**Kick-off: tracked explosive disposal robot**

Fire and rescue services and their bomb squads need a remote-controlled tracked robot that goes ahead of people. It looks round, samples the air for gas, and picks up or moves suspect objects with an arm and gripper. They buy by tender, a few at a time, and maintain the robots in their own workshops. We plan for 40 a year.

Targets:
- It travels in a van: at most 1,600 mm long, 1,100 mm wide and 1,250 mm high with its arm stowed and its antennas up. Mass 450 kg.
- It drives at 1.2 m/s on level ground and climbs 30 degrees, including the change from flat ground onto the slope. It passes over rubble 80 mm high between its tracks.
- It lifts 5 kg from the ground 0.7 m ahead of its nose, and holds that load at the arm's full stretch. It grips objects up to 150 mm wide.
- The operator's main view is from at least 700 mm above the ground, with a clear view of the gripper and to the rear.
- Two hours of mixed work on a charge. The electrical system is 48 V, to suit the customers' chargers.
- IP65: rain, hose water, dust and mud.
- A person beside it can stop all driven motion. Loss of power must not let it roll away or drop the arm.

It carries two gas detectors that the services already use: 24 V, RS-485, 1.5 kg each, held by two M6 screws 110 mm apart. The operator's console and tether reel exist and are not part of this job.

This is a mid-priced product. Cost counts in every tender, but so does repair in the field.

We have a general fabrication and machine shop with welding, painting and assembly. Outside firms near us do casting, forging, moulding, gear cutting, heat treatment, plating and circuit boards.

The designer's answer:

**Keeping the shoulder low**

The hardest target is the load on the ground 0.7 m ahead. It ties together arm length, shoulder height and where the hull sits, so I start there.

A hull above the tracks would give a wide, simple box. But the tracks are 345 mm high, and a hull 210 deep on top of them puts the deck at about 570 and the shoulder near 770. With links of 535 and 450 and a 300 hand, the fingers then touch the ground only some 440 mm ahead of the nose. So the hull goes between the tracks: 640 wide, floor at 110, deck at 320, shoulder at 518. The upper arm can point 5.4 degrees below level, which puts the elbow at 468. The remaining 750 mm reaches √(750² − 468²) = 586 further out, and the fingertips land 810 mm ahead. With 150 mm tracks the width is 990.

One long beam for an arm would save a joint, but stowed forward it makes the robot 2,400 long. Stowed backward it wants the camera mast's place. So the arm folds in two over the deck, behind the front of the tracks.

**Ground, slope and springs**

The sprocket moves ten links of 67 mm a turn, an effective radius of 107 mm. I design for 440 kg, my piece-by-piece estimate. On 30 degrees the weight pulls back with 440 × 9.81 × 0.5 = 2.2 kN. With 5% rolling resistance each track needs about 125 N·m. A 2.4 kW motor of 6.4 N·m on a 30:1 right-angle gearbox gives 170 after losses, and 120 rpm, which is 1.34 m/s. The motors lie lengthwise, because the hull is too narrow for two of them end to end with their gearboxes.

The gearbox doesn't carry the sprocket. A separate 42CrMo4 shaft runs in two 30208 taper roller bearings in a housing bolted through the hull wall, and takes the track's pull. The housing seals with an O-ring in its flange face, so the ring never passes the laser-cut edge of the hole.

At the foot of a slope the robot rocks back onto its sprockets, and the tail must stay off the ground. I undercut the tail by 100 mm and round the lower corners of the tail guards. At 30 degrees the floor clears by about 9 mm and the guards by 11. The guards stand 34 mm beyond the stop button.

Fixed rollers are cheaper, but every stone would then jolt cameras and detectors. Each side gets two bogies of two cranks, with one coil spring between the cranks' ears. A wheel carries about 540 N, 101 mm from its pivot, and the spring acts 75 above it: 540 × 101 / 75 = 727 N. The spring gives 880 N as fitted. A step on its guide rod stops both cranks after 10.7 degrees, and polyurethane buffers stop a single crank at 15. With every wheel fully up the hull sinks 20 mm and keeps 90 under the floor. The idler moves 24 mm each way for tension. There is no damper and no recoil spring, which keeps the price down; hard objects caught in the track load it directly. What such a shock does to idler bar, drive shaft and track cords has to be worked out before release.

**A slim arm that doesn't fall**

At full stretch the load hangs 1.254 m from the shoulder: 49 N × 1.254 = 62 N·m. The arm beyond the shoulder weighs about 11.6 kg with its centre near 0.64 m, another 73. So the shoulder needs 135 N·m, and the elbow about 60.

A coaxial drive is efficient, but the shoulder's gearmotor with its brake is 162 mm long and would lie across a joint whose housing is 66 wide. A worm lets the motor lie inside the arm tube. The price is efficiency: I count on 42%. At the shoulder 12 N·m × 34 × 0.42 = 171 N·m; at the elbow 7 × 34 × 0.42 = 100; at the wrist 4 × 22 × 0.42 = 37, against about 15. One worm, module 2, serves all four joints. Its lead angle is 5.2 degrees, and I don't trust that to hold a load, so shoulder, elbow and wrist motors have spring brakes. Turret and roll have none. On a 30 degree side slope the turret needs 135 × 0.5 = 68 N·m of its 85, but without power it may creep. Both need spring brakes too, and room for the longer motors in plinth and hand has to be worked out.

The upper tube is 50 × 3 aluminium: 135,000 / 4,910 mm³ = 27 MPa. The forearm, 45 × 1.5, bears 28. Even three times that at a pin hole, 84 MPa, is far from the yield of 6061-T6, about 240.

In the hand, a lead screw with a 2 mm pitch drives two parallelogram fingers, which open to 170 mm. The screw locks itself, so a power cut doesn't release the object. The roll runs on a slip ring and turns without end.

**Making forty a year**

Hull and frames are laser-cut, bent and welded steel: no tooling, and any workshop can repair it. The deck, with the plinth and hoods welded to it, is aluminium 5754. That costs more and not every workshop can weld it, but in steel the 12 mm plate alone would weigh 68 kg instead of 68 × 2.7 / 7.85 = 23. Under the arm a strip of it as wide as the plinth, 224 mm, spans 544 between front rim and cross beam. Even without the plinth's stiffness, the shoulder's 135 N·m bends it with 94 N·m at most: 94,000 / 5,376 = 17 MPa, against a yield of 80. It tilts by 0.004, which is 5 mm at the fingertips. Side frames, cranks and track wheels are S355. The frames are screwed on with twelve M10 each, so a bent one can be changed. Joint housings are milled from aluminium blocks; 120 large ones a year don't repay a die. Cable ducts are drilled past the worm bearing, so no cable shows on the arm. Only the jaw pads need a mould, a simple one for rubber. The bronze worm wheels are bought, as are motors, gearboxes, tracks, cameras, boards' parts and bearings.

The battery is lithium iron phosphate, 51.2 V and 80 Ah: 4.1 kWh in 38 kg. Lead-acid at some 35 Wh/kg would weigh 117. It lies low in the hull. The stop button opens the contactor and the supplies of arm and mast camera, and all spring brakes close.

The mast stands on the rear electronics box and puts the camera's axis at 808 mm. The 714 mm antennas stand on the box lid; on the mast head they would reach 1,350. Deck, hatch and lid close on foam gaskets with sleeves that stop the squeeze at a third. Drive and arm shafts have lip seals, and vents let hull and arm breathe.

Assembly runs from the welded hull to track drives, side frames with bogies, tracks, battery and power electronics, then deck with turret, rear box with mast, and arm. Each arm link is wired on the bench and plugs in at a covered junction, so one damaged link can be replaced by itself. The battery charges in place, but changing it means lifting the deck, held by 29 screws. The services must still be asked whether that suits their repairs in the field.

**Against the memo**

- Size: met. 1,424 of 1,600 long over idlers and guards, 990 of 1,100 wide, 1,119 of 1,250 to the antenna tips.
- Mass 450 kg: not shown. The estimate is 440, and the brakes for turret and roll come on top. With deck, plinth and hoods in steel it would be 488: 45 more for the plate and 3 for what is welded to it. An 8 mm steel deck would save only 23 and, at 465, still miss. The robot must be weighed, as 10 kg is little to spare on an estimate. If it is too heavy, the steel rear box must become aluminium too.
- Speed 1.2 m/s: met by calculation, 1.34.
- Slope of 30 degrees: torque met by calculation. The tail clears by only 9 mm on hard ground and by less on soft; that and the tracks' grip are to be tested.
- Rubble of 80 mm: met, 90 at full spring travel.
- Ground reach 0.7 m: met, 0.81. 5 kg at full stretch: met, 135 of 170 N·m at the shoulder; the pads' hold on smooth, wet objects is to be tested.
- Grip of 150 mm: met, 170.
- View from 700 mm: met, 808, with one camera at the rear and two on the hand.
- 48 V supply: met, with a pack of 51.2 V; whether the customers' chargers suit its charging voltage is to be tested. Two hours: to be tested. The battery allows 2 kW on average; long climbs take twice that.
- Detectors: met, on their two M6 screws 110 mm apart, with 24 V and RS-485 from the vehicle board.
- IP65: to be tested.
- Stop: met for tracks, arm and mast camera, whose small pan and tilt drives would otherwise stay live. The price is the main view, until the operator switches that camera on again; releasing the button alone doesn't, because the drives then turn to find their zero.
- Power loss: the grip holds. Spring brakes close on tracks, shoulder, elbow and wrist; that they hold on 30 degrees is to be tested. Missed for the turret on a side slope, and an off-centre load may turn the roll.
- Price: not costed; that must be done before the first tender.

Two more limits lie outside the memo's targets. The track brakes have no hand release, so a dead robot must be dragged. That can't stay so: the motors need brakes with a release lever, and a way to reach it from outside. And only the detectors are flameproof: the robot may warn of explosive gas, but isn't built to work in it. So the detectors must first call on the operator to drive it back out and then, with the gas still too thin to burn, cut off the battery; both levels have to be worked out against the detectors' delay. Once cut off, the robot stays where it stands, without picture or reading, and nobody fetches it before the air has been measured clean.

The model that follows has neither the spring brakes on turret and roll, nor the release levers on the track brakes, nor this cut-off yet. All three hold up its release, and so does the open question of shocks in the track. The weighing holds up any offer at 450 kg.

design.py (build123d, millimetres) builds the pieces and their assembly, and ends with product, the parts list, where each made piece names the folder of its shop programs. Its other words: bodies: what moves as one, the first standing still; joins: how the copies of a body hold; joints: a tree, each at 0 in the pose drawn; stops: copies that meet at the end of a range; loops: pins that close a linkage; couples: gears, screws, belts and cables; springs: their two ends; cables: drawn only; order: each copy with the way it comes from, and how far; show: about six seconds of the product at work; carries: the load of its use; yearly: how many are made in a year; spec: the ratings, loads, sizes and flows of such a product; drives: what moves each axis; tools: tool points with their payload. Part 1 of 5:

FILE: design.py
"""Tracked explosive disposal robot, 450 kg: +x is its left side, -y its nose, z = 0 the floor."""

import math
from collections import defaultdict, namedtuple
from contextlib import contextmanager

from build123d import *


# ---------------------------------------------------------------- hull
HULL_W, HULL_L = 640, 1200
FLOOR_Z, CHINE_Z, RIM_Z = 110, 200, 306  # underside, start of the undercut, top edge
UNDERCUT = 55
TAIL_UNDERCUT = 100  # the floor ends inside the tracks' run round the sprockets, so the tail clears the ground at the foot of a slope
TUB_T, TUB_R, SIDE_T, RIM_T, RIM_W, BULKHEAD_T = 5, 8, 10, 10, 34, 4  # walls
FOAM_T, GASKET_GAP, DECK_T = 3, 2, 12  # a sleeve at each screw stops the foam gaskets at a third of squeeze
SLEEVES = {5: (5.3, 10), 6: (6.4, 12)}  # screw: bore and outside
DECK_Z = RIM_Z + GASKET_GAP + DECK_T
INNER_W = HULL_W - 2 * SIDE_T
BEAM_Y = 0  # the rim's cross beam
BULKHEADS = (-373, BEAM_Y + 10)  # the front one stops the battery
DECK_SCREWS = ([(s * 298, (k - 3.5) * 143) for s in (1, -1) for k in range(8)]
               + [(x, s * 581) for s in (1, -1) for x in (-285, -102, 102, 285)] + [(x, BEAM_Y) for x in (-270, -140, 0, 140, 270)])
EYE_X, EYE_Z, EYE_BOSS_H = 272, 255, 14
TAIL_Z, TAIL_X = 252, {"stop": -200, "isolator": -110, "camera": 0, "charge": 110, "tether": 200, "breather": 265}
GUARD_X, GUARD_T, GUARD_DEPTH, GUARD_Z = (75, 295), 10, 70, (206, 286)  # a guard each side of the rear camera takes the knocks off switches and plugs
GUARD_HEEL = (202, 20)  # height and radius of a guard's lower corner, which clears the ground at the foot of a slope
GUARD_BAR_D, GUARD_BAR_AT = 20, (49, 220)  # behind the tail, and height; the tether is tied to it
BAR_T, BAR_W, BAR_X = 10, 30, (65, 250)  # floor bars and their tapped holes
CONVERTER_BARS, BATTERY_BARS, TRAY_BARS = (-520, -420), (-310, -90), (60, 476)
TRAY_Y = (45, 506)
BAR_Z = FLOOR_Z + TUB_T + BAR_T
BATTERY = (440, 340, 160)  # charged in place, and changed with the deck lifted
BATTERY_GRIP = (160, 130, 19)  # a lifting handle at each end: from the middle, length, height
STRAP_T, TRAY_T, BATTERY_STOP_L, BATTERY_PAD = 3, 6, 300, (60, 28)
DRIVER_Y, DRIVER_HOLES = (155, 320), [(x, y) for x in (-40, 40) for y in (-70, 70)]
FUSE_AT, CONTACTOR_AT, UNIT_HOLES = (-32, 455), (25, 455), [(0, -42), (0, 42)]
BRANCH_FUSES, BRANCH_HOLES = {"converters": (64, 440), "charge": (-64, 440)}, [(0, -24), (0, 24)]  # under the hatch

# ---------------------------------------------------------------- deck fittings
HOOD_T, FACE_T, HOOD_FRONT = 4, 3, -586
LAMP_X, LAMP_HOOD, LAMP_Z = 215, (100, 80, 90), 56  # hood: width, depth, height
CAMERA_HOOD, CAMERA_Z, CAMERA_BODY = (76, 74, 80), 48, (54, 52, 42)
CAMERA_STUD = 9  # the camera is held by a nut inside the plinth
HOOD_SCREW = (62, 14)  # behind the hood's front, above the deck
HANDLES = [(-102, -552, 0), (102, -552, 0), (-238, 500, 90), (238, 500, 90)]
HANDLE_SPAN, HANDLE_H, HANDLE_D, HANDLE_R, HANDLE_T = 82, 30, 10, 12, 4
HANDLE_FOOT, HANDLE_SCREWS = (108, 42), [(x, y) for x in (-47, 47) for y in (-14, 14)]
HATCH_Y, HATCH, HATCH_SCREWS = 465, (350, 190, 5), [(x, y) for x in (-163, 0, 163) for y in (-83, 83)]
HATCH_OPENING = (HATCH[0] - 50, HATCH[1] - 50)  # over the drives
DETECTOR_X, DETECTOR_Y, DETECTOR_LIFT, DETECTOR_PLATE_T = 230, -343, 8, 3
DETECTOR_SCREWS, COWL_SCREWS = [(-55, -10), (55, -10)], [(-46, -74), (46, -74)]
COWL_W, COWL_H, COWL_Y, COWL_T = 60, 62, (-112, -50), 2
BOX_Y, BOX_W, BOX_L, BOX_H = 172, 380, 312, 80  # rear box
BOX_T, BOX_FLOOR_T, BOX_RIM_T, LID_T, LID_SKIRT = 3, 6, 6, 3, 24
BOX_SCREWS = [(x, y) for x in (-201, 201) for y in (-115, 130)]
LID_SCREWS = [(x, y) for x in (-178, -62, 62, 178) for y in (-144, 144)] + [(-178, 0), (178, 0)]
LID_Z = DECK_Z + BOX_H + GASKET_GAP + LID_T
GLANDS_X, GLAND_Z, GLAND_PLATE_T = [(k - 2.5) * 47 for k in range(6)], 42, 4
GLAND_PLATE_W, GLAND_PLATE_SCREWS = 354, [(x, z) for x in (-169, 169) for z in (20, 56)]
BOX_DUCT, DUCT_D, MAST_DUCT_D = (0, 5), 50, 30  # cable holes through box floor and deck, and into the mast
BOX_UNITS = {"Radio": [(-140, 80), (140, 80)], "Video encoder": [(-55, 82)], "Network switch": [(45, 82)]}
BOARD_AT, BOARD, BOARD_HOLES = (-97, -62), (140, 110), [(x, y) for x in (-65, 0, 65) for y in (-50, 50)]
BOARD_PLUGS = {"24 V": (-46, 46), "stop": (-16, 47), "12 V": (12, 46), "contactor": (28, 47), "drivers": (46, 47), "network": (62, 25),
               "feed 1": (-32, -44.5), "feed 2": (-32, -35.5), "brakes": (-13, -46), "arm data": (13, -47), "detectors": (30, -47), "lamps": (50, -46)}
MAST_AT, MAST_D, MAST_WALL, MAST_H, FLANGE_T = (54, 73), 65, 3, 217, 8
MAST_FOOT, MAST_HEAD = (95, 38), (118, 51)  # square, and its screws from the middle
MAST_PAD = (130, 116)  # spreads the mast's load under the lid
MAST_SOCKET, ANTENNA_AT = (47, 12), (147, 105)
ANTENNA_COILS, COIL_L, FERRULE_L = (203, 480), 40, 8
PTZ_WELL = 14  # for the cables in its foot
PTZ_R, PTZ_PAN, PTZ_TILT = 66, 76, 170  # radius; seam and tilt axis above its foot
PTZ_SCREWS = [(x, y) for x in (-32, 32) for y in (-28, 41)]

# ---------------------------------------------------------------- running gear
TRACK_X, TRACK_W, LINKS, BELT, LUG_H = 420, 150, 43, 11, 14
HORN_H, CORE_D, LANE = 24, 20, 24  # guide horns
TRACK_PHASE = 33  # first core bar behind the idler's top
WHEEL_D, WHEEL_W, WHEEL_GAP = 140, 26, 52
WHEEL_Z = WHEEL_D / 2 + BELT + LUG_H
IDLER, ROLLER, ROLLER_D = (-659, 250), (-109, 279), 82
SPROCKET, SPROCKET_R, SPROCKET_TEETH, SPROCKET_T = (454, 219), 101, 10, 20
SPROCKET_BORE, SPROCKET_DISH, SPROCKET_HOLE, SPROCKET_HOLE_PCD = 70, (152, 5), 24, 118
BOGIES, PIVOT_GAP, PIVOT_Z = (-355, 131), 72, 147
CRANK_HUB, CRANK_EAR = (101, WHEEL_Z - PIVOT_Z), (36, 75)
CRANK_T, CRANK_GAP, CRANK_SWING = 10, 28, 15
STOP_ARM_X, STOP_ARM_T, STOP_ARM_L = 375, 12, 96  # each crank's stop arm swings between two buffers on the side frame
BUFFER, BUFFER_RISE, BUFFER_PITCH = (20, 36, 18), 60, 96  # bore, outside and length; above the pivots; from one to the next
BUFFER_X = STOP_ARM_X + STOP_ARM_T - BUFFER[2]
PIVOT_D, PIVOT_L, PIVOT_X, HUB_D, HUB_L = 68, 83, 374, 65, 50
PIVOT_CAP_PCD, HUB_CAP_PCD = 56, 44
FRAME_T = 12
FRAME_X = HULL_W / 2 + FRAME_T
FRAME_SCREWS = [(y, 280) for y in (-572, -450, -300, -180, -30, 170)] + [(-572, 220), (-520, 200)] + [(y, 140) for y in (-470, -240, 15, 230)]
GUIDE_Y, GUIDE_L, GUIDE_D, GUIDE_SCREWS = -555, 70, 60, (40, 56)
RING_NUT, RING_NUT_PITCH = (40, 58, 12), 1.5  # GUK 8: thread, outside, and width with its nylon collar; on the idler bars and the drive shafts
IDLER_BAR_D, IDLER_FLAT, IDLER_BAR_END, TAKE_UP = RING_NUT[0], 18, 192, 24  # the idler moves so far each way
IDLER_THREAD = (47.15, GUIDE_Y - IDLER[0] + TAKE_UP)
SPRING_SPAN = PIVOT_GAP + 2 * CRANK_EAR[0]
SPRING_D, SPRING_WIRE, SPRING_COILS, SPRING_SEAT, SPRING_FREE = 46, 7, 7.5, 21, 118  # 55 N/mm, 880 N as fitted
SPRING_L = SPRING_SPAN - 2 * SPRING_SEAT
SPRING_FLANGE, SPRING_SPIGOT = (44, 3.5), (31, 16)  # each seat's flange, and the trunnion's spigot in the coils
# When both cranks rise, by 10.7 degrees, the trunnion lands on a step of the rod: the spring then bears 720 MPa and is 6.5 short of solid. One crank alone meets its buffer first
SPRING_IN, SPRING_OUT = 29, 18.6  # the rod's strokes to that step and to its nut
BUMP_RING, BUMP_GIVE = (20, 28, 63), 19  # on the step; it cushions the last of the stroke, by 30% of its length
DRIVE_PCD, COVER_PCD, SPROCKET_PCD, MOTOR_PCD = 130, 92, 84, 145
DRIVE_BEARING, DRIVE_CUPS, DRIVE_SEAL = (40, 80, 19.75), (29.25, 35.25), (48, 62, 7)  # the cups stand back to back on a shoulder between these
DRIVE_CONES, DRIVE_THREAD = (DRIVE_CUPS[0] - DRIVE_BEARING[2], DRIVE_CUPS[1] + DRIVE_BEARING[2]), (-5, 10.5)
DRIVE_RING, DRIVE_GROOVE = (100, 3), (4, 2.3, 0.2)  # the O-ring lies in the housing's flange and seals on the hull's face, clear of the cut hole; its groove: width, depth, edge break
HUB_SEAT, HUB_FLOAT = 52.02, 0.1  # the wheel bearings' outer rings slide in their seats, each with this end float
MOTOR_AXIS, MOTOR_FACE = -172.5, 100  # from the hull's side, and ahead of the drive shaft
TRACK_RATIO = 30

# ---------------------------------------------------------------- arm
PLINTH_W, PLINTH_Y, PLINTH_H, PLINTH_T, PLINTH_GLAND_Z = 224, (-499, -290), 60, 4, 28
PLINTH_REAR_X, PLINTH_SIDE_Y = [(k - 2.5) * 34 for k in range(6)], (-395, -318)
PLINTH_VENT = (-PLINTH_W / 2, -357, PLINTH_GLAND_Z)  # plinth and arm breathe through it
JUNCTION_Y, JUNCTION, JUNCTION_HOLES = -342, (50, 30, 34), [(-32, 0), (32, 0)]  # the arm's leads plug in here
BASE_Y, BASE, BASE_WALL, BASE_FLOOR_T, BASE_NOTCH, BASE_LEDGE = -391, (284, 216, 45), 5, 8, 20, 12
BASE_Z = DECK_Z + PLINTH_H + BASE_FLOOR_T
BASE_ROOF = 10  # it holds the pilot for the turret's flange
BASE_SCREWS = [(x * (BASE[0] / 2 - 10), y * (BASE[1] / 2 - 10)) for x in (1, -1) for y in (1, -1)]
TURRET_AT, TURRET_WORM_Z, TURRET_LIE = (31, -445), 388, 54  # the drive's height and its angle in the plinth
TURRET_FOOT_T, TURRET_FOOT_SCREWS = 10, [(-56, -15), (48, -36), (48, 66), (-56, 22)]
FOOT_WAY, STAND_WAY = (TURRET_LIE + 67.5, 14), (35.8, 22.5)  # the cables' ways: angle and width in the foot, radius and angle in the stand
TURRET_GROOVE = (70.5, 41, 44.15)  # root and flanks of the O-ring's groove in the turret's disc, for 10% of squeeze
COLLAR_TOP, COLLAR_PCD, COLLAR_DOWELS, SHOULDER_Z = 465, 61, 22.5, 518
POST_W, POST_L, POST_COVER_T, POST_FOOT = 50, SHOULDER_Z - COLLAR_TOP, 2, 16
POST_COVER_SCREWS = [(30, -18), (30, 18)]
WELL_D, WELL_FLOOR, WELL_JUNCTION, WELL_JUNCTION_AT = 41, 10, (12, 11, 34), (0, 13.5)  # under each post cover the arm's leads unplug from a block
REST_AT, REST_T, REST_PAD_T, REST_SQUEEZE = (-30.5, -299), 22, 12, 1.5
REST_SCREWS = [(x, y) for x in (-29, 29) for y in (-6, 6)]
UPPER_ARM, FOREARM = 535, 450
YAW, SHOULDER_RISE, FOREARM_RISE, HAND_RISE, HAND_ROLL = -4.5, 5.4, 3.4, 6, -5  # the stowed pose
# A worm joint lies about its axis z, with the output toward +z and the worm along y at x = offset
Joint = namedtuple("Joint", "name offset teeth drum half neck tube wall cavity disc disc_t front rear seal bolt pcd spline motor duct duct_r ducts drop")
LARGE = Joint("Joint", 45, 34, 90, 33, 55, 50, 3, 75, 74, 8.5, (40, 62, 12), (30, 42, 10), (45, 62, 8), 5, 30, 36, 36, 5.5, 21.9, [(240, 16.5), (222.5, 20.5)], 0)
SMALL = Joint("Wrist", 33, 22, 78, 31, 50, 45, 1.5, 60, 61, 5.5, (30, 47, 9), (25, 37, 7), (35, 52, 7), 4, 24, 0, 32, 3.5, 20.7, [(256, 17.5), (243, 23), (230, 26.5)], 0)
SLEWING = LARGE._replace(drop=27)  # the turret's shaft runs on to a bearing in its stand, 60 below the upper one
TURRET_BEARING, TURRET_SEAL = (30, 55, 13), (35, 42, 4)  # the seal lies where the other joints have their rear bearing, and holds the grease over the board
# Each duct, given as its angle about the worm and the y where it ends, is a hole of its own beside the worm's bearing, and opens into a slot from the board's room
DUCT_SLOT, DUCT_WALL, DUCT_NOTCH = 10, 1.5, 13  # the slot's length, its floor over the worm's bore, and the way through the motor plate
SPLINE_Z, SPLINE_BACKLASH, WHEEL_SPACER = (-6.3, 3), 0.03, (40, 2.5)  # the large wheels sit on an involute spline of module 1: 35 MPa at 200 N m on half of its teeth
SHIM_T, END_FLOAT = 0.5, 0.1  # the rear bearing's outer ring slides in its seat, on a shim that is picked to leave this float
FILLER_AT, FILLER = (26.5, -10), (5, 5)  # the screw plug under the cap, through which the joint is greased
JOINT_FLANGE_T, JOINT_CAP_T, CREASE_R, NOSE_Y, NECK_END, RING_W = 6, 3, 5, -25, 76, 12
CAVITY_FLOOR, FRONT_SEAT, BOARD_ROOM, CABLE_BORE = -9, 14, 9, 12
ROOM_D, CAP_BOSS = 72, 8  # the board's room leaves 10 mm before each plug; in the wrist the cap's screws stand in bosses
WORM_MODULE, WORM_D, WORM_L, WORM_COLLAR, WORM_BACKLASH, WHEEL_FACE = 2, 22, 32, 21, 0.1, 16
WORM_LEAD = math.pi * WORM_MODULE
WORM_SEAT, WORM_BEARING = 26, (15, 35, 11.75)
CUP_Y, WORM_RING = WORM_SEAT + WORM_BEARING[2], (30, 36, 5)  # the M36 x 1.5 ring takes the worm's thrust and sets its end play
RING_PITCH, CAGE_ROOM = 1.5, 2.5  # the room behind the far cup is as wide as the ring's bore
SLIM_SEAL, RING_PEGS = (15, 21, 3), [(-14, 0), (14, 0)]  # on the worm and on the lead screw; the holes for the ring's spanner
SOCKET_Y, PLATE_T, PLATE_LIP, PIN_Y = CUP_Y + WORM_RING[2] + 0.5, 14, 3, 52
SOCKET_PLAY = 0.1  # on a drawn tube that is 0 to 0.1 under size
TUBE_Y = SOCKET_Y + PLATE_LIP
PIN_ANGLES, BRACKET_SOCKET, BRACKET_PIN = (135, 315), 33, 43  # opposite screws pin each end of a tube; floor and screws of the elbow bracket's socket
FLANGE_PILOT = 1.7  # the flange's corners are turned to so much over the drum, and centre the base box
BASE_PILOT = LARGE.drum + 2 * FLANGE_PILOT + 0.06
MOTOR_BOSS, MOTOR_HOLES, MOTOR_PIN, WORM_BORE = 17, 26, 9, 10  # face of the gearmotors
JOINT_BOARD_D, JOINT_BOARD_W, JOINT_BOARD_HOLES = 58, 46, [(0, -24), (0, 24)]
JOINT_PLUGS = {"shaft": (-17.5, 0), "bus": (13.5, 15.5), "motor": (17.5, -4), "brake": (19, 4.2), "data": (-11.5, 20), "shaft data": (-17.5, 11), "encoder": (-16, -17.5)}
VIDEO_COUPLER, VIDEO_COUPLER_X = (5, 12, 8), -26.5  # beside the wrist's board, where the hand's cameras unplug
HEAT_PAD, HEAT_PAD_R, HEAT_PAD_ANGLES = (6.5, 14, 2.5), 25, (-60, -120)  # they lead the bridge's heat from the board into the housing

# ---------------------------------------------------------------- hand: x across, y up, z forward
HAND_W, HAND_H, HAND_REAR, HAND_FRONT, HAND_COVER_T, HAND_PLATE_T = 100, 64, -78, 73, 2.5, 4
HAND_WALL, HAND_BACK, HAND_ROOM = 4, 7, 43
HAND_SEAM = (HAND_REAR + 8, 1.6, 0.5)
HAND_COVER_SCREWS = [(y, z) for y in (-27.5, 27.5) for z in (-73.5, 50)]
HAND_PLATE_SCREWS = [(x, y) for x in (-42, 42) for y in (-26, 26)]
HAND_PIVOT, HAND_BOARD_Y, HAND_BOARD_Z = 12, -3, -42  # the boards lie off the middle, to give the motors' plugs room
POD_H, POD_L, POD_SCREWS, POD_DUCT = 26, 46, [(-9.5, 37), (9.5, 37)], 34
POD_SEAL, POD_SEAL_DEPTH = (7, 1.5), 1.15  # O-ring round the cable hole
ROLL_TEETH, ROLL_GEAR_Z, ROLL_MOTOR_Z, ROLL_MOUNT_T = (16, 46), 27.5, 16, 6  # module 1
ROLL_X = sum(ROLL_TEETH) / 2
ROLL_BEARINGS, GRIP_MOTOR_Z, GRIP_MOTOR_PCD, GEAR_PIN_Z = (47, 64), 52, 20, 41
ROLL_SEAL, PLATE_PILOT = (43, 53, 4), (58, 2)  # the hand plate holds the spindle's lip seal, and its spigot centres it and keeps the bearings in
LEAD_BEARING, CARRIER_T, CARRIER_RING = (10, 30, 14), 4, (27, 1.5)  # a carrier with a lip seal and an O-ring closes the spindle in front of the lead screw's bearing
PALM_Z, PALM_T, PALM_SCREWS = 84, 29.6, [(x, y) for x in (-24, 24) for y in (-9.5, 9.5)]
LEAD_BEARING_Z = PALM_Z - CARRIER_T - LEAD_BEARING[2]
PALM_DOWELS, PALM_BUSH = [(-24, 0), (24, 0)], (15, 20.04, 15)  # the bush takes the fingers' side loads off the lead screw's bearing
GRIP_MOTOR_L, SLIP_RING, SLIP_RING_SCREWS, TAIL_CUP = 74, (25, 40), [(-8, 0), (8, 0)], (7, 8)  # the cup: over and behind the motor's tail
GRIP_TAIL = GRIP_MOTOR_Z - GRIP_MOTOR_L
FINGER_X, FINGER_GAP, FINGER_Z, FINGER_L, FINGER_POST, STRIP_T, STRIP_Y = 23, 19, 112, 138, 42, 5, 15
FINGER_SPLAY, JAW_GAP, JAW_OPEN = 5, 10, 170
JAW_H, JAW_T, JAW_TIP, PAD_T, PAD_SCREW = 38, 6, 62, 10, (6, 44)  # the screw: under the gripping face, and along the jaw
PULL_L, PULL_T, NUT_PIN_X, NUT_L, SCREW_PITCH = 42, 8, 13.5, 14, 2

K5, N7, H7 = 0.006, 0.01, 0.01  # on the radius: a bearing's journal stands so much over, a tight seat so much under, a sliding seat so much over
DOWEL_PRESS = 0.02  # the hole that keeps a dowel is reamed so much under, the one that slips over it so much over
PITCH = {2.5: 0.45, 3: 0.5, 4: 0.7, 5: 0.8, 6: 1, 8: 1.25, 10: 1.5, 12: 1.75}
CLEAR = {2.5: 2.9, 3: 3.4, 4: 4.5, 5: 5.5, 6: 6.6, 8: 9, 10: 11}
WASHERS, WASHER_T = {6: (6.4, 12), 8: (8.4, 16)}, 1.6  # ISO 7089
ABOVE, BELOW = (Align.CENTER, Align.CENTER, Align.MIN), (Align.CENTER, Align.CENTER, Align.MAX)


# ================================================================ sketches and features
def polar(r, angle):
    return r * math.cos(math.radians(angle)), r * math.sin(math.radians(angle))


def circle_of(pcd, count, start=0):
    return [polar(pcd / 2, start + 360 * k / count) for k in range(count)]


def square_of(half):
    return [(x, y) for x in (-half, half) for y in (-half, half)]


def toward(at, way, x=None):
    """A place whose z points along way."""
    return Plane(at, x_dir=x, z_dir=way).location


def outline(*points, bevel=False):
    """A face through points (x, y); a third number rounds that corner, or bevels it."""
    spots, corners = [Vector(*p[:2]) for p in points], []
    for k, (p, here) in enumerate(zip(points, spots)):
        back, on = (spots[k - 1] - here).normalized(), (spots[(k + 1) % len(spots)] - here).normalized()
        size, half = p[2] if len(p) > 2 else 0, math.radians(back.get_angle(on)) / 2
        leg = size if bevel else size / math.tan(half)
        corners.append((here + back * leg, here + (back + on).normalized() * size * (1 / math.sin(half) - 1), here + on * leg) if size else (here, None, here))
    edges = []
    for (start, middle, end), following in zip(corners, corners[1:] + corners[:1]):
        if middle is not None:
            edges.append(Edge.make_line(start, end) if bevel else Edge.make_three_point_arc(start, middle, end))
        if (following[0] - end).length > 1e-6:
            edges.append(Edge.make_line(end, following[0]))
    face = Face(Wire(edges))
    return face if face.normal_at().Z > 0 else -face


def section(*points):
    """The half section (r, z) of a turned piece; a third number is a chamfer."""
    return Plane.XZ * outline(*points, bevel=True)


def strip(t, r, *points):
    """The section of bent sheet, t thick about a middle line, with inside radius r."""
    spots, sides = [Vector(*p) for p in points], ([], [])
    ways = [(b - a).normalized() for a, b in zip(spots, spots[1:])]
    for here, before, after in zip(spots, ways[:1] + ways, ways + ways[-1:]):
        across = Vector(0, 0, 1).cross(before + after) * (t / 2 / (1 + before.dot(after)))
        turn = before.cross(after).Z
        for side, sign in zip(sides, (1, -1)):
            side.append((*tuple(here + across * sign)[:2], 0 if abs(turn) < 1e-9 else r + t * (turn * sign < 0)))
    return outline(*sides[0], *sides[1][::-1])


def gear_outline(module, teeth, helix=0, backlash=0.1, addendum=1):
    """Involute teeth of 20 degrees across the axis, the first on +x."""
    slant = math.cos(math.radians(helix))
    pitch, angle = module * teeth / slant / 2, math.atan(math.tan(math.radians(20)) / slant)
    base, tip, root = pitch * math.cos(angle), pitch + addendum * module, pitch - 1.25 * module
    involute = lambda r: math.tan(math.acos(min(base / r, 1))) - math.acos(min(base / r, 1))
    half = lambda r: math.degrees(math.pi / 2 / teeth - backlash / 2 / pitch + involute(pitch) - involute(r))
    radii, edges = [max(base, root) + (tip - max(base, root)) * (k / 4) ** 1.5 for k in range(5)], []
    for middle in (360 * k / teeth for k in range(teeth)):
        for sign in (-1, 1):
            edges.append(Edge.make_spline([Vector(*polar(r, middle + sign * half(r))) for r in radii]))
            if root < base:
                edges.append(Edge.make_line(polar(root, middle + sign * half(base)), polar(base, middle + sign * half(base))))
        edges.append(Edge.make_three_point_arc(*(polar(tip, middle + k * half(tip)) for k in (-1, 0, 1))))
        edges.append(Edge.make_three_point_arc(*(polar(root, middle + a) for a in (half(root), 180 / teeth, 360 / teeth - half(root)))))
    return Face(Wire(edges))


def on(z, points):
    """Places on the level z, whose holes go down."""
    return Locations(*[(x, y, z) for x, y in points])


def under(z, points):
    """Places on the level z, whose holes go up."""
    return Locations(*[toward((x, y, z), (0, 0, -1)) for x, y in points])


def through(d, points=((0, 0),)):
    with on(0, points):
        Hole(d / 2, 1000)


def bore(d, depth, lead=0):
    """A flat-bottomed hole at the current places, with a lead-in chamfer."""
    cut = section((0, 0), (d / 2 + lead, 0), *([(d / 2, -lead)] if lead else []), (d / 2, -depth), (0, -depth))
    add(Solid.revolve(cut, 360, Axis.Z), mode=Mode.SUBTRACT)


def drilled(d, depth):
    """A hole that ends in the drill's point."""
    add(Solid.revolve(section((0, 0), (d / 2, 0), (d / 2, -depth), (0, -depth - 0.3 * d)), 360, Axis.Z), mode=Mode.SUBTRACT)


def tapped(d, depth, pitch=None):
    """A blind thread, with the tap drill's hole running on below it."""
    pitch = pitch or PITCH[d]
    core, end = round(d - pitch, 1) / 2, depth + 2 * pitch
    add(Solid.revolve(section((0, 0), (d / 2, 0), (d / 2, -depth), (core, -depth), (core, -end), (0, -end - 0.6 * core)), 360, Axis.Z), mode=Mode.SUBTRACT)


def centre_hole(z):
    """For the tailstock, in the end face at z."""
    add(Solid.revolve(section((0, z), (2.5 * math.tan(math.radians(30)), z), (0, z - 2.5)), 360, Axis.Z), mode=Mode.SUBTRACT)


def sunk(d, depth):
    """The seat of an ISO 10642 screw, and its clearance hole."""
    add(Solid.revolve(section((0, 0), (1.12 * d, 0), (CLEAR[d] / 2, CLEAR[d] / 2 - 1.12 * d), (CLEAR[d] / 2, -depth), (0, -depth)), 360, Axis.Z), mode=Mode.SUBTRACT)


def slab(x, y, z, mode=Mode.ADD):
    """A box between two values on each axis."""
    with Locations((sum(x) / 2, sum(y) / 2, sum(z) / 2)):
        Box(abs(x[1] - x[0]), abs(y[1] - y[0]), abs(z[1] - z[0]), mode=mode)


def keyway(d, width, depth):
    """A DIN 6885 keyway right through a bore, on +x."""
    slab((0, d / 2 + depth), (-width / 2, width / 2), (-200, 200), Mode.SUBTRACT)


def keyseat(d, width, depth, z, length):
    """A DIN 6885 A key seat in a shaft, on +x."""
    with Locations(toward((d / 2 - depth, 0, z), (1, 0, 0), (0, 0, 1))):
        add(Solid.extrude(outline(*[(x * length / 2, y * width / 2, width / 2) for x, y in ((-1, -1), (1, -1), (1, 1), (-1, 1))]), (0, 0, 2 * depth)), mode=Mode.SUBTRACT)


def swing(point, angle):
    """A point (x, y) turned about the origin."""
    return polar(math.hypot(*point), math.degrees(math.atan2(point[1], point[0])) + angle)


# ================================================================ hull
def tub_end(undercut):
    """The middle line of the tub's plate, from the floor up to the rim."""
    half, t = HULL_L / 2, TUB_T / 2
    lean = t * math.tan(math.atan2(undercut, CHINE_Z - FLOOR_Z) / 2), t * math.tan(math.atan2(CHINE_Z - FLOOR_Z, undercut) / 2)
    return [(half - undercut - lean[1], FLOOR_Z + t), (half - t, CHINE_Z + lean[0]), (half - t, RIM_Z)]


def make_tub():
    half = HULL_L / 2
    with BuildPart() as tub:
        extrude(Plane.YZ * strip(TUB_T, TUB_R, *[(-y, z) for y, z in tub_end(UNDERCUT)[::-1]], *tub_end(TAIL_UNDERCUT)), INNER_W / 2, both=True)
        with Locations(*[toward((s * EYE_X, -half, EYE_Z), (0, -1, 0)) for s in (1, -1)]):
            bore(22.3, TUB_T)
        for fitting, d in (("stop", 22.3), ("isolator", 22.3), ("camera", 16), ("charge", 22.3), ("tether", 22.3), ("breather", 12)):
            with Locations(toward((TAIL_X[fitting], half, TAIL_Z), (0, 1, 0))):
                bore(d, TUB_T)
    return tub.part


def make_hull_side():
    half, r = HULL_L / 2, TUB_R + TUB_T
    with BuildPart() as side:
        extrude(outline((-half, RIM_Z), (-half, CHINE_Z, r), (UNDERCUT - half, FLOOR_Z, r), (half - TAIL_UNDERCUT, FLOOR_Z, r), (half, CHINE_Z, r), (half, RIM_Z)), SIDE_T)
        through(90.3, [SPROCKET])
        through(CLEAR[10], [(SPROCKET[0] + x, SPROCKET[1] + y) for x, y in circle_of(DRIVE_PCD, 4, 45)])
        through(10, FRAME_SCREWS)
    return side.part


def hull_frame(width, length, t, hole):
    """The rim and its gasket: two openings with a beam between them."""
    opening = HULL_L / 2 - TUB_T - RIM_W - RIM_W / 2
    with BuildPart() as frame:
        with BuildSketch():
            Rectangle(width, length)
            with Locations(*[(0, BEAM_Y + s * (RIM_W + opening) / 2) for s in (1, -1)]):
                RectangleRounded(INNER_W - 2 * RIM_W, opening, 12, mode=Mode.SUBTRACT)
        extrude(amount=t)
        through(hole, DECK_SCREWS)
    return frame.part


def make_hull_rim():
    return hull_frame(INNER_W, HULL_L - 2 * TUB_T, RIM_T, 6)


def make_deck_gasket():
    return hull_frame(HULL_W - 4, HULL_L - 4, FOAM_T, SLEEVES[6][1])


def make_bulkhead():
    w, h = INNER_W / 2, RIM_Z - RIM_T - FLOOR_Z - TUB_T
    with BuildPart() as wall:
        extrude(outline((-w, 0, 14), (w, 0, 14), (w, h, 14), (-w, h, 14), bevel=True), BULKHEAD_T)
        with BuildSketch():
            with Locations((0, 90)):
                RectangleRounded(220, 100, 30)
            with Locations((-255, 90), (255, 90)):
                SlotOverall(110, 56, rotation=90)
        extrude(amount=BULKHEAD_T, mode=Mode.SUBTRACT)
    return wall.part


def make_floor_bar():
    with BuildPart() as bar:
        Box(2 * BAR_X[1] + 50, BAR_W, BAR_T, align=ABOVE)
        through(6, [(s * x, 0) for x in BAR_X for s in (1, -1)])
    return bar.part


def make_eye_boss():
    with BuildPart() as boss:
        revolve(section((0, -18), (11, -18, 1), (11, 0), (17.5, 0), (17.5, EYE_BOSS_H, 1), (0, EYE_BOSS_H)), Axis.Z)
        with on(EYE_BOSS_H, [(0, 0)]):
            tapped(12, 23.5)
    return boss.part


def make_guard_fin():
    low, high = GUARD_Z
    with BuildPart() as fin:
        extrude(outline((0, low), (GUARD_DEPTH, *GUARD_HEEL), (GUARD_DEPTH, high, 16), (0, high)), GUARD_T)
        through(GUARD_BAR_D + 0.3, [GUARD_BAR_AT])
    return fin.part


def make_guard_bar():
    with BuildPart() as bar:
        Cylinder(GUARD_BAR_D / 2, GUARD_X[1] - GUARD_X[0], align=ABOVE)
    return bar.part


def make_battery_strap():
    x, z, t = BATTERY[0] / 2 + 3, BATTERY[2] + GASKET_GAP + STRAP_T / 2, STRAP_T / 2
    with BuildPart() as strap:
        extrude(Plane.XZ * strip(STRAP_T, 3, (-BAR_X[1] - 14, t), (-x, t), (-x, z), (x, z), (x, t), (BAR_X[1] + 14, t)), BAR_W / 2, both=True)
        through(CLEAR[6], [(-BAR_X[1], 0), (BAR_X[1], 0)])
    return strap.part


def make_battery_pad():
    with BuildPart() as pad:
        with BuildSketch():
            RectangleRounded(*BATTERY_PAD, 3)
        extrude(amount=FOAM_T)
    return pad.part


def make_battery_stop():
    with BuildPart() as bar:
        Box(BATTERY_STOP_L, BAR_T, BAR_W, align=ABOVE)
    return bar.part


def make_tray():
    with BuildPart() as tray:
        with BuildSketch():
            with Locations((0, sum(TRAY_Y) / 2)):
                RectangleRounded(156, TRAY_Y[1] - TRAY_Y[0], 6)
        extrude(amount=TRAY_T)
        through(CLEAR[6], [(s * BAR_X[0], y) for y in TRAY_BARS for s in (1, -1)])
        through(4, [(x, at + y) for at in DRIVER_Y for x, y in DRIVER_HOLES] + [(a + x, b + y) for a, b in (FUSE_AT, CONTACTOR_AT) for x, y in UNIT_HOLES])
        through(4, [(a + x, b + y) for a, b in BRANCH_FUSES.values() for x, y in BRANCH_HOLES])
    return tray.part


# ================================================================ deck and what stands on it
def cap_circle(joint, count):
    return circle_of(joint.drum - 10, count)


def make_deck():
    with BuildPart() as deck:
        with BuildSketch():
            RectangleRounded(HULL_W, HULL_L, 3)
            with Locations((0, HATCH_Y)):
                RectangleRounded(*HATCH_OPENING, 20, mode=Mode.SUBTRACT)
            with Locations((BOX_DUCT[0], BOX_Y + BOX_DUCT[1])):
                Circle(DUCT_D / 2, mode=Mode.SUBTRACT)
        extrude(amount=DECK_T)
        through(CLEAR[6], DECK_SCREWS)
        through(8, [(TURRET_AT[0] + x, TURRET_AT[1] + y) for x, y in TURRET_FOOT_SCREWS])
        through(4, [(x, JUNCTION_Y + y) for x, y in JUNCTION_HOLES])
        through(6, [(x, BOX_Y + y) for x, y in BOX_SCREWS] + [(s * DETECTOR_X + x, DETECTOR_Y + y) for s in (1, -1) for x, y in DETECTOR_SCREWS + COWL_SCREWS])
        through(5, [(x, HATCH_Y + y) for x, y in HATCH_SCREWS] + [(x + u, y + v) for x, y, turn in HANDLES for u, v in (swing(spot, turn) for spot in HANDLE_SCREWS)])
    return deck.part


def hood(size):
    """A sheet bent over a lamp or camera, open at the rear."""
    x, z = size[0] / 2 - HOOD_T / 2, size[2] - HOOD_T / 2
    extrude(Plane.XZ * strip(HOOD_T, HOOD_T, (-x, 0), (-x, z), (x, z), (x, 0)), size[1], dir=(0, 1, 0))


def hood_face(size):
    return outline((-size[0] / 2, 0), (size[0] / 2, 0), (size[0] / 2, size[2], 2 * HOOD_T), (-size[0] / 2, size[2], 2 * HOOD_T))


def make_lamp_hood():
    with BuildPart() as cover:
        hood(LAMP_HOOD)
        with Locations(toward((0, *HOOD_SCREW), (1, 0, 0))):
            Hole(CLEAR[5] / 2)
    return cover.part


def make_lamp_grille():
    with BuildPart() as grille:
        extrude(hood_face(LAMP_HOOD), FACE_T)
        with BuildSketch():
            with Locations(*[((k - (count - 1) / 2) * 11.5, LAMP_Z + row * 10) for row, count in zip(range(-2, 3), (6, 7, 6, 7, 6)) for k in range(count)]):
                RegularPolygon(4.4, 6, major_radius=False, rotation=30)
        extrude(amount=FACE_T, mode=Mode.SUBTRACT)
    return grille.part


def make_camera_hood():
    with BuildPart() as cover:
        hood(CAMERA_HOOD)
    return cover.part


def make_camera_face():
    with BuildPart() as face:
        extrude(hood_face(CAMERA_HOOD), FACE_T)
        with BuildSketch():
            with Locations((0, CAMERA_Z)):
                RectangleRounded(CAMERA_BODY[0] + 1, CAMERA_BODY[2] + 1, 7)
        extrude(amount=FACE_T, mode=Mode.SUBTRACT)
    return face.part


def make_handle_foot():
    with BuildPart() as foot:
        with BuildSketch():
            RectangleRounded(*HANDLE_FOOT, 4)
        extrude(amount=HANDLE_T)
        through(HANDLE_D + 0.3, circle_of(HANDLE_SPAN, 2))
        through(CLEAR[5], HANDLE_SCREWS)
    return foot.part


def make_handle_bow():
    x = HANDLE_SPAN / 2
    with BuildPart() as bow:
        with BuildLine(Plane.XZ):
            FilletPolyline((-x, 0), (-x, HANDLE_H), (x, HANDLE_H), (x, 0), radius=HANDLE_R)
        with BuildSketch():
            with Locations((-x, 0)):
                Circle(HANDLE_D / 2)
        sweep()
    return bow.part


def make_hatch_gasket():
    with BuildPart() as gasket:
        with BuildSketch():
            RectangleRounded(HATCH[0] - 2, HATCH[1] - 2, 6)
            RectangleRounded(*HATCH_OPENING, 20, mode=Mode.SUBTRACT)
        extrude(amount=FOAM_T)
        through(SLEEVES[5][1], HATCH_SCREWS)
    return gasket.part


def make_hatch():
    with BuildPart() as hatch:
        with BuildSketch():
            RectangleRounded(HATCH[0], HATCH[1], 6)
        extrude(amount=HATCH[2])
        with BuildSketch(Plane.XY.offset(HATCH[2])):  # the sunk field
            RectangleRounded(HATCH[0] - 70, HATCH[1] - 44, 11)
        extrude(amount=-3, mode=Mode.SUBTRACT)
        with on(HATCH[2], HATCH_SCREWS):
            sunk(5, HATCH[2])
    return hatch.part


def make_detector_plate():
    with BuildPart() as plate:
        with BuildSketch():
            with Locations((0, -4)):
                RectangleRounded(128, 216, 3)
        extrude(amount=DETECTOR_PLATE_T)
        through(CLEAR[6], DETECTOR_SCREWS + COWL_SCREWS)
    return plate.part


def make_detector_cowl():
    x, foot, t = COWL_W / 2 - COWL_T / 2, COWL_SCREWS[1][0] + 10, COWL_T / 2
    with BuildPart() as cowl:
        side = [(foot, 0), (x - t, 0, 2 * COWL_T), (x - t, COWL_H - COWL_T, 20)], [(x + t, COWL_H, 20 + COWL_T), (x + t, COWL_T, COWL_T), (foot, COWL_T)]
        inner, outer = ([*half, *[(-p[0], *p[1:]) for p in half[::-1]]] for half in (side[0], side[1][::-1]))
        extrude(Plane.XZ.offset(-COWL_Y[0]) * outline(*inner, *outer[::-1]), COWL_Y[1] - COWL_Y[0], dir=(0, 1, 0))
        through(CLEAR[6], COWL_SCREWS)
    return cowl.part


def make_box_floor():
    with BuildPart() as floor:
        with BuildSketch():
            RectangleRounded(BOX_W + 44, BOX_L + 10, 4)
        extrude(amount=BOX_FLOOR_T)
        through(DUCT_D, [BOX_DUCT])
        through(CLEAR[6], BOX_SCREWS)
        through(4, [(a + x, b + y) for places in BOX_UNITS.values() for a, b in places for x, y in UNIT_HOLES])
        through(3, [(BOARD_AT[0] + x, BOARD_AT[1] + y) for x, y in BOARD_HOLES])
    return floor.part


def make_box_wall():
    x, y = (BOX_W - BOX_T) / 2, (BOX_L - BOX_T) / 2
    with BuildPart() as wall:
        extrude(strip(BOX_T, BOX_T, (-x, BOX_T / 2 - y), (-x, y), (x, y), (x, BOX_T / 2 - y)), BOX_H - BOX_FLOOR_T)
    return wall.part


def make_box_front():
    with BuildPart() as front:
        slab((-BOX_W / 2, BOX_W / 2), (BOX_FLOOR_T, BOX_H), (0, BOX_T))
        with BuildSketch():
            with Locations((0, GLAND_Z - 4)):
                RectangleRounded(314, 34, 2)
        extrude(amount=BOX_T, mode=Mode.SUBTRACT)
        with on(BOX_T, GLAND_PLATE_SCREWS):
            sunk(3, BOX_T)
    return front.part


def make_gland_plate():
    with BuildPart() as plate:
        slab((-GLAND_PLATE_W / 2, GLAND_PLATE_W / 2), (GLAND_Z - 29, GLAND_Z + 21), (0, GLAND_PLATE_T))
        through(12, [(x, GLAND_Z) for x in GLANDS_X])
        through(3, GLAND_PLATE_SCREWS)
    return plate.part


def box_frame(inset, t, hole):
    """The rear box's rim and its gasket."""
    x, y = BOX_W / 2 - inset, BOX_L / 2 - inset
    with BuildPart() as frame:
        extrude(outline((-x, -y), (x, -y), (x, y, BOX_T), (-x, y, BOX_T)), t)
        with BuildSketch():
            RectangleRounded(BOX_W - 42, BOX_L - 42, 6)
        extrude(amount=t, mode=Mode.SUBTRACT)
        through(hole, LID_SCREWS)
    return frame.part


def make_box_rim():
    return box_frame(BOX_T, BOX_RIM_T, 5)


def make_lid_gasket():
    return box_frame(2, FOAM_T, SLEEVES[5][1])


def make_box_lid():
    x, y, t = (BOX_W + LID_T) / 2 + 1, (BOX_L + LID_T) / 2 + 1, LID_T / 2
    with BuildPart() as lid:
        extrude(Plane.XZ * strip(LID_T, LID_T, (-x, -LID_SKIRT), (-x, -t), (x, -t), (x, -LID_SKIRT)), y - 3 * t - 1, both=True)
        extrude(Plane.YZ * strip(LID_T, LID_T, (-y, -LID_SKIRT), (-y, -t), (y, -t), (y, -LID_SKIRT)), x - 3 * t - 1, both=True)
        through(CLEAR[5], LID_SCREWS)
        through(MAST_DUCT_D, [MAST_AT])
        through(CLEAR[6], [(MAST_AT[0] + u, MAST_AT[1] + v) for u, v in square_of(MAST_FOOT[1])])
        through(16.3, [(s * ANTENNA_AT[0], ANTENNA_AT[1]) for s in (1, -1)])
    return lid.part


def make_mast_pad():
    with BuildPart() as pad:
        with BuildSketch():
            RectangleRounded(*MAST_PAD, 10)
        extrude(amount=FLANGE_T)
        through(MAST_DUCT_D)
        through(6, square_of(MAST_FOOT[1]))
    return pad.part


def make_mast_foot():
    with BuildPart() as foot:
        with BuildSketch():
            RectangleRounded(MAST_FOOT[0], MAST_FOOT[0], 4)
        extrude(amount=FLANGE_T)
        through(MAST_DUCT_D)
        through(CLEAR[6], square_of(MAST_FOOT[1]))
    return foot.part


def make_mast_tube():
    with BuildPart() as tube:
        Cylinder(MAST_D / 2, MAST_H, align=ABOVE)
        through(MAST_D - 2 * MAST_WALL)
    return tube.part


def make_mast_head():
    with BuildPart() as head:
        with BuildSketch():
            RectangleRounded(MAST_HEAD[0], MAST_HEAD[0], 8)
        extrude(amount=FLANGE_T)
        through(MAST_DUCT_D)
        through(6, square_of(MAST_HEAD[1]))
        through(12, [MAST_SOCKET])
    return head.part


# ================================================================ running gear; z points outward on round pieces
def pivots():
    """Each crank's pivot y, and the way in which its wheel lies from there."""
    return [(middle + way * PIVOT_GAP / 2, way) for middle in BOGIES for way in (-1, 1)]


def buffers(middle):
    """A bogie's three buffers, from the front: y and z."""
    return [(middle + k * BUFFER_PITCH, PIVOT_Z + BUFFER_RISE) for k in (-1, 0, 1)]


def make_side_frame():
    with BuildPart() as frame:
        extrude(outline((-588, 305, 8), (-588, 205, 20), (-505, 112, 20), (255, 112, 20), (255, 240, 20), (190, 305, 20)), FRAME_T)
        with BuildSketch():
            with Locations((sum(BOGIES) / 2, 195)):
                SlotOverall(230, 90)
        extrude(amount=FRAME_T, mode=Mode.SUBTRACT)
        through(24.3, [(y, PIVOT_Z) for y, _ in pivots()] + [ROLLER] + [spot for middle in BOGIES for spot in buffers(middle)])
        through(CLEAR[10], FRAME_SCREWS)
    return frame.part

def make_buffer_post():
    r, collar = BUFFER[0] / 2, BUFFER_X - FRAME_X
    lip = collar + BUFFER[2]
    with BuildPart() as post:
        revolve(section((0, -10), (12, -10, 1), (12, 0), (16, 0), (16, collar, 0.5), (r, collar), (r, lip), (r + 1.5, lip), (r + 1.5, lip + 2, 1.5), (0, lip + 2)), Axis.Z)
    return post.part


def make_stop_arm():  # it stands upright when the wheel is fully up
    r = BUFFER[1] / 2
    bump, rebound = r - PIVOT_GAP / 2, swing((BUFFER_PITCH - PIVOT_GAP / 2, BUFFER_RISE), 2 * CRANK_SWING)[0] - r
    with BuildPart() as lever:
        extrude(outline((bump, 10), (30, 10), (rebound, 70, 20), (rebound, STOP_ARM_L, 5), (bump, STOP_ARM_L, 5)), STOP_ARM_T)
        through(PIVOT_D)
    return lever.part


def make_pivot_pin():
    collar = PIVOT_X - FRAME_X - 2
    clip = collar + PIVOT_L - 3.8  # DIN 471 groove
    with BuildPart() as pin:
        revolve(section((0, -10), (12, -10, 1), (12, 0), (22, 0), (22, collar, 0.5), (14.975, collar), (14.975, clip), (14.3, clip), (14.3, clip + 1.6),
                        (14.975, clip + 1.6), (14.975, clip + 5, 1), (0, clip + 5)), Axis.Z)
    return pin.part


def make_pivot_tube():
    with BuildPart() as tube:
        revolve(section((17, 0, 0.5), (PIVOT_D / 2, 0, 1), (PIVOT_D / 2, PIVOT_L, 1), (23, PIVOT_L, 0.5), (23, PIVOT_L - 8), (17, PIVOT_L - 8, 0.5)), Axis.Z)
        with on(PIVOT_L, circle_of(PIVOT_CAP_PCD, 4, 45)):
            tapped(4, 9)
    return tube.part


def make_hub_tube():
    z, seat, floor = HUB_L / 2, HUB_SEAT / 2, HUB_L / 2 - 15 - HUB_FLOAT
    with BuildPart() as tube:  # seats of two 6205 bearings
        revolve(section((seat, -z, 0.5), (HUB_D / 2, -z, 0.5), (HUB_D / 2, z, 0.5), (seat, z, 0.5), (seat, floor), (23, floor), (23, -floor), (seat, -floor)), Axis.Z)
    return tube.part


def make_crank_plate():
    (hub_x, hub_y), (ear_x, ear_y) = CRANK_HUB, CRANK_EAR
    with BuildPart() as plate:
        extrude(outline((0, -26), (hub_x - 22, hub_y - 18), (hub_x + 4, hub_y + 24), (ear_x + 12, 28, 30), (ear_x + 12, ear_y + 12, 12), (ear_x - 12, ear_y + 12, 12), (ear_x - 12, 42, 14), (0, 28)), CRANK_T)
        through(PIVOT_D)
        through(HUB_D, [CRANK_HUB])
        through(10, [CRANK_EAR])
    return plate.part


def make_wheel_axle():
    half = [(15.5, HUB_L / 2 - 15), (12.5 + K5, HUB_L / 2 - 15), (12.5 + K5, HUB_L / 2 - 1), (12.02, HUB_L / 2 - 0.5), (12.02, HUB_L / 2 + 22, 0.8), (0, HUB_L / 2 + 22)]
    with BuildPart() as axle:
        revolve(section(*[(p[0], -p[1], *p[2:]) for p in half[::-1]], *half), Axis.Z)
    return axle.part


def make_wheel_disc():
    r, hub = WHEEL_D / 2, WHEEL_W - 4
    with BuildPart() as disc:
        revolve(section((12, -1, 0.5), (16.5, -1), (16.5, 0), (r, 0, 1.5), (r, WHEEL_W, 1.5), (r - 7, WHEEL_W), (r - 7, 8), (30, 8), (30, hub), (12, hub, 0.5)), Axis.Z)
        through(16, circle_of(88, 10))
        with on(hub, circle_of(HUB_CAP_PCD, 4, 45)):
            tapped(4, 10)
    return disc.part


def round_cap(d, t, pcd):
    with BuildPart() as cap:
        revolve(section((0, 0), (d / 2, 0), (d / 2, t, 0.8), (0, t)), Axis.Z)
        with on(t, circle_of(pcd, 4, 45)):
            sunk(4, t)
    return cap.part


def make_hub_cap():
    return round_cap(56, 4, HUB_CAP_PCD)


def make_pivot_cap():
    return round_cap(PIVOT_D, 5, PIVOT_CAP_PCD)


ROD_STEP = SPRING_SPAN - SPRING_SEAT - SPRING_SPIGOT[1] - SPRING_IN
BUMP_SEAT = ROD_STEP + BUMP_GIVE - BUMP_RING[2]


def spring_seat(end):
    """The half section of an eye with its flange, and of the spigot in the coils as far as end."""
    r, flange, back, spigot = CRANK_GAP / 2 - 0.25, SPRING_FLANGE[0] / 2, SPRING_SEAT - SPRING_FLANGE[1], SPRING_SPIGOT[0] / 2
    return (r, -11, 1), (r, back), (flange, back, 1), (flange, SPRING_SEAT, 0.5), (spigot, SPRING_SEAT), (spigot, end, 1)


def make_spring_rod():
    step, nut = BUMP_RING[0] / 2 - 0.05, SPRING_SPAN + 11 + SPRING_OUT
    with BuildPart() as rod:  # the shoulder carries the bump ring, the step stops the trunnion, the M12 nut keeps the spring seated
        revolve(section((0, -11), *spring_seat(BUMP_SEAT), (step, BUMP_SEAT), (step, ROD_STEP, 0.3), (7.95, ROD_STEP),
                        (7.95, nut, 0.3), (4.7, nut), (4.7, nut + 3.15), (6, nut + 3.15), (6, nut + 17, 1.2), (0, nut + 17)), Axis.Z)
        centre_hole(nut + 17)
        with Locations(toward((0, 0, 0), (1, 0, 0))):
            Hole(3.6)
    return rod.part


def make_spring_trunnion():
    end = SPRING_SEAT + SPRING_SPIGOT[1]
    with BuildPart() as trunnion:
        revolve(section((8, -11, 0.5), *spring_seat(end), (8, end, 0.3)), Axis.Z)
        with Locations(toward((0, 0, 0), (1, 0, 0))):
            Hole(3.6)
    return trunnion.part


def make_spring():
    with BuildPart() as spring:
        Cylinder(SPRING_D / 2, SPRING_L, align=ABOVE)
        through(SPRING_D - 2 * SPRING_WIRE)
    return spring.part


def make_idler_guide():
    foot, r = FRAME_X - TRACK_X, GUIDE_D / 2
    with BuildPart() as guide:
        extrude(Plane.XZ * outline((-r, foot), (r, foot), (r, r, r), (-r, r, r)), GUIDE_L, dir=(0, 1, 0))
        with Locations(toward((0, 0, 0), (0, -1, 0))):
            bore(IDLER_BAR_D + 0.1, GUIDE_L, 1)
        with on(r, [(0, y) for y in GUIDE_SCREWS]):
            bore(10, r)
    return guide.part


def make_idler_bar():
    r, (start, end) = IDLER_BAR_D / 2, IDLER_THREAD
    with BuildPart() as bar:  # along z from the idler's axis
        revolve(section((0, 24), (r + 1, 24), (r + 1, 44, 1), (r - 1.15, 44), (r - 1.15, start), (r, start), (r, end), (r - 0.03, end + 0.5), (r - 0.03, IDLER_BAR_END, 1), (0, IDLER_BAR_END)), Axis.Z)
        centre_hole(IDLER_BAR_END)
        with Locations(toward((0, 0, 0), (1, 0, 0))):
            Hole(HUB_D / 2)
        slab((IDLER_FLAT, r), (-r, r), (end + 4, IDLER_BAR_END), Mode.SUBTRACT)  # flat for the set screws
    return bar.part


def make_roller_pin():
    r, collar, clip = 8.495, TRACK_X - WHEEL_GAP / 2 - WHEEL_W - FRAME_X, TRACK_X + WHEEL_GAP / 2 + WHEEL_W - 10 - FRAME_X
    with BuildPart() as pin:
        revolve(section((0, -10), (12, -10, 1), (12, 0), (17.5, 0), (17.5, collar - 2, 1), (11, collar - 2), (11, collar), (r, collar), (r, clip), (8.1, clip), (8.1, clip + 1.3),
                        (r, clip + 1.3), (r, clip + 4, 0.8), (0, clip + 4)), Axis.Z)
        centre_hole(clip + 4)
    return pin.part


def make_return_roller():
    r, gap, end, seat = ROLLER_D / 2, WHEEL_GAP / 2, WHEEL_GAP / 2 + WHEEL_W, 17.5 - N7
    with BuildPart() as roller:  # the waist clears the track's horns
        revolve(section((seat, -end, 0.5), (r, -end, 1.5), (r, -gap), (15.5, -gap), (15.5, gap), (r, gap), (r, end, 1.5), (r - 7, end, 0.5), (r - 7, end - 4), (seat, end - 4, 0.5),
                        (seat, end - 20), (12, end - 20), (12, 10 - end), (seat, 10 - end)), Axis.Z)
        with on(end - 4, circle_of(HUB_CAP_PCD, 4, 45)):
            tapped(4, 10)
    return roller.part


def make_drive_housing():  # z from the hull's side; seat of two 30208 bearings, O-ring groove
    r, (width, depth, edge) = DRIVE_RING[0] / 2, DRIVE_GROOVE
    groove = (r, 0, edge), (r, depth), (r + width, depth), (r + width, 0, edge)
    with BuildPart() as housing:
        revolve(section((40.01, -SIDE_T, 0.5), (45, -SIDE_T, 1), (45, 0), *groove, (75, 0, 0.5), (75, 12, 1), (53, 12), (53, 56, 1), (40.01, 56, 1),
                        (40.01, DRIVE_CUPS[1]), (35, DRIVE_CUPS[1]), (35, DRIVE_CUPS[0]), (40.01, DRIVE_CUPS[0])), Axis.Z)
        through(CLEAR[10], circle_of(DRIVE_PCD, 4, 45))
        with on(56, circle_of(COVER_PCD, 4)):
            tapped(5, 11)
    return housing.part


def make_drive_cover():  # its spigot clears the bearing's cage
    with BuildPart() as cover:
        revolve(section((29, 56), (37.6, 56), (37.6, 53), (39.95, 53, 0.5), (39.95, 56), (53, 56, 0.3), (53, 64, 0.5), (31, 64, 0.8), (31, 57), (29, 57)), Axis.Z)
        with on(64, circle_of(COVER_PCD, 4)):
            sunk(5, 8)
    return cover.part


def make_drive_shaft():
    r, seal, (start, end) = DRIVE_BEARING[0] / 2, DRIVE_SEAL[0] / 2, DRIVE_THREAD
    with BuildPart() as shaft:  # the nut draws the inner cone up its journal until no end play is left
        revolve(section((0, -62), (14.98, -62, 1), (14.98, start), (r, start, 1), (r, end), (r - 1.15, end), (r - 1.15, end + 3.15), (r, end + 3.15), (r, DRIVE_CUPS[1] - 0.5), (r + K5, DRIVE_CUPS[1]),
                        (r + K5, DRIVE_CONES[1]), (seal, DRIVE_CONES[1], 0.5), (seal, 68, 1), (17.48, 68), (17.48, 110, 1), (0, 110)), Axis.Z)
        keyseat(30, 8, 4, -34, 40)
        keyseat(35, 10, 5, 89, 36)
        with on(110, [(0, 0)]):
            tapped(10, 23)
    return shaft.part


def make_sprocket_hub():
    seat = TRACK_X - HULL_W / 2 - SPROCKET_T / 2
    with BuildPart() as hub:
        revolve(section((17.51, 68, 0.5), (28, 68, 1), (28, seat - 10), (50, seat - 10, 1), (50, seat, 0.5), (34.97, seat), (34.97, 128, 1), (23, 128, 0.5), (23, 111), (17.51, 111, 0.5)), Axis.Z)
        keyway(35, 10, 3.3)
        through(CLEAR[8], circle_of(SPROCKET_PCD, 5))
        with on(128, circle_of(PIVOT_CAP_PCD, 4, 45)):
            tapped(4, 9)
    return hub.part


def make_hub_washer():
    with BuildPart() as washer:
        revolve(section((CLEAR[10] / 2, 0), (22, 0, 0.5), (22, 5, 0.5), (CLEAR[10] / 2, 5)), Axis.Z)
    return washer.part


def make_sprocket():
    step = 360 / SPROCKET_TEETH
    with BuildPart() as wheel:  # a seat for a core bar lies on +x
        extrude(outline(*[(*polar(r, k * step + a), round_) for k in range(SPROCKET_TEETH) for r, a, round_ in
                          ((SPROCKET_R - 14.3, 0, CORE_D / 2 + 0.1), (SPROCKET_R + 9, 0.31 * step, 5), (SPROCKET_R + 9, 0.69 * step, 5))]), SPROCKET_T)
        with on(SPROCKET_T, [(0, 0)]):
            bore(*SPROCKET_DISH)
        through(SPROCKET_BORE)
        through(SPROCKET_HOLE, circle_of(SPROCKET_HOLE_PCD, 5, 36))
        through(8, circle_of(SPROCKET_PCD, 5))
    return wheel.part


# ================================================================ arm base
def make_plinth_wall():
    x, (front, rear) = (PLINTH_W - PLINTH_T) / 2, PLINTH_Y
    with BuildPart() as wall:
        extrude(strip(PLINTH_T, PLINTH_T, (-x, rear - PLINTH_T), (-x, front + PLINTH_T / 2), (x, front + PLINTH_T / 2), (x, rear - PLINTH_T)), PLINTH_H)
        with Locations(*[toward((0, y, PLINTH_GLAND_Z), (1, 0, 0)) for y in PLINTH_SIDE_Y]):
            Hole(6)
        with Locations(toward((0, front, CAMERA_Z), (0, -1, 0))):  # for the driving camera's stud
            bore(13, PLINTH_T)
        with Locations(toward(PLINTH_VENT, (-1, 0, 0))):
            bore(12, PLINTH_T)
    return wall.part


def make_plinth_back():
    with BuildPart() as back:
        slab((-PLINTH_W / 2, PLINTH_W / 2), (0, PLINTH_H), (0, PLINTH_T))
        through(12, [(x, PLINTH_GLAND_Z) for x in PLINTH_REAR_X])
    return back.part


def make_base_floor():
    with BuildPart() as floor:
        with BuildSketch():
            RectangleRounded(BASE[0], BASE[1], 3)
            with Locations((0, sum(PLINTH_Y) / 2 - BASE_Y + 1)):
                RectangleRounded(PLINTH_W - 2 * PLINTH_T, PLINTH_Y[1] - PLINTH_Y[0] - 12, 10, mode=Mode.SUBTRACT)
        extrude(amount=BASE_FLOOR_T)
        through(8, BASE_SCREWS)
    return floor.part


def notched(x, y, notch, hollow, corner):
    """A rectangle with a square taken from each corner."""
    quarter = [(x, y - notch, corner), (x - notch, y - notch, hollow), (x - notch, y, corner)]
    return outline(*[(a * p[0], b * p[1], p[2]) for a, b in ((1, 1), (-1, 1), (-1, -1), (1, -1)) for p in quarter[::a * b]])
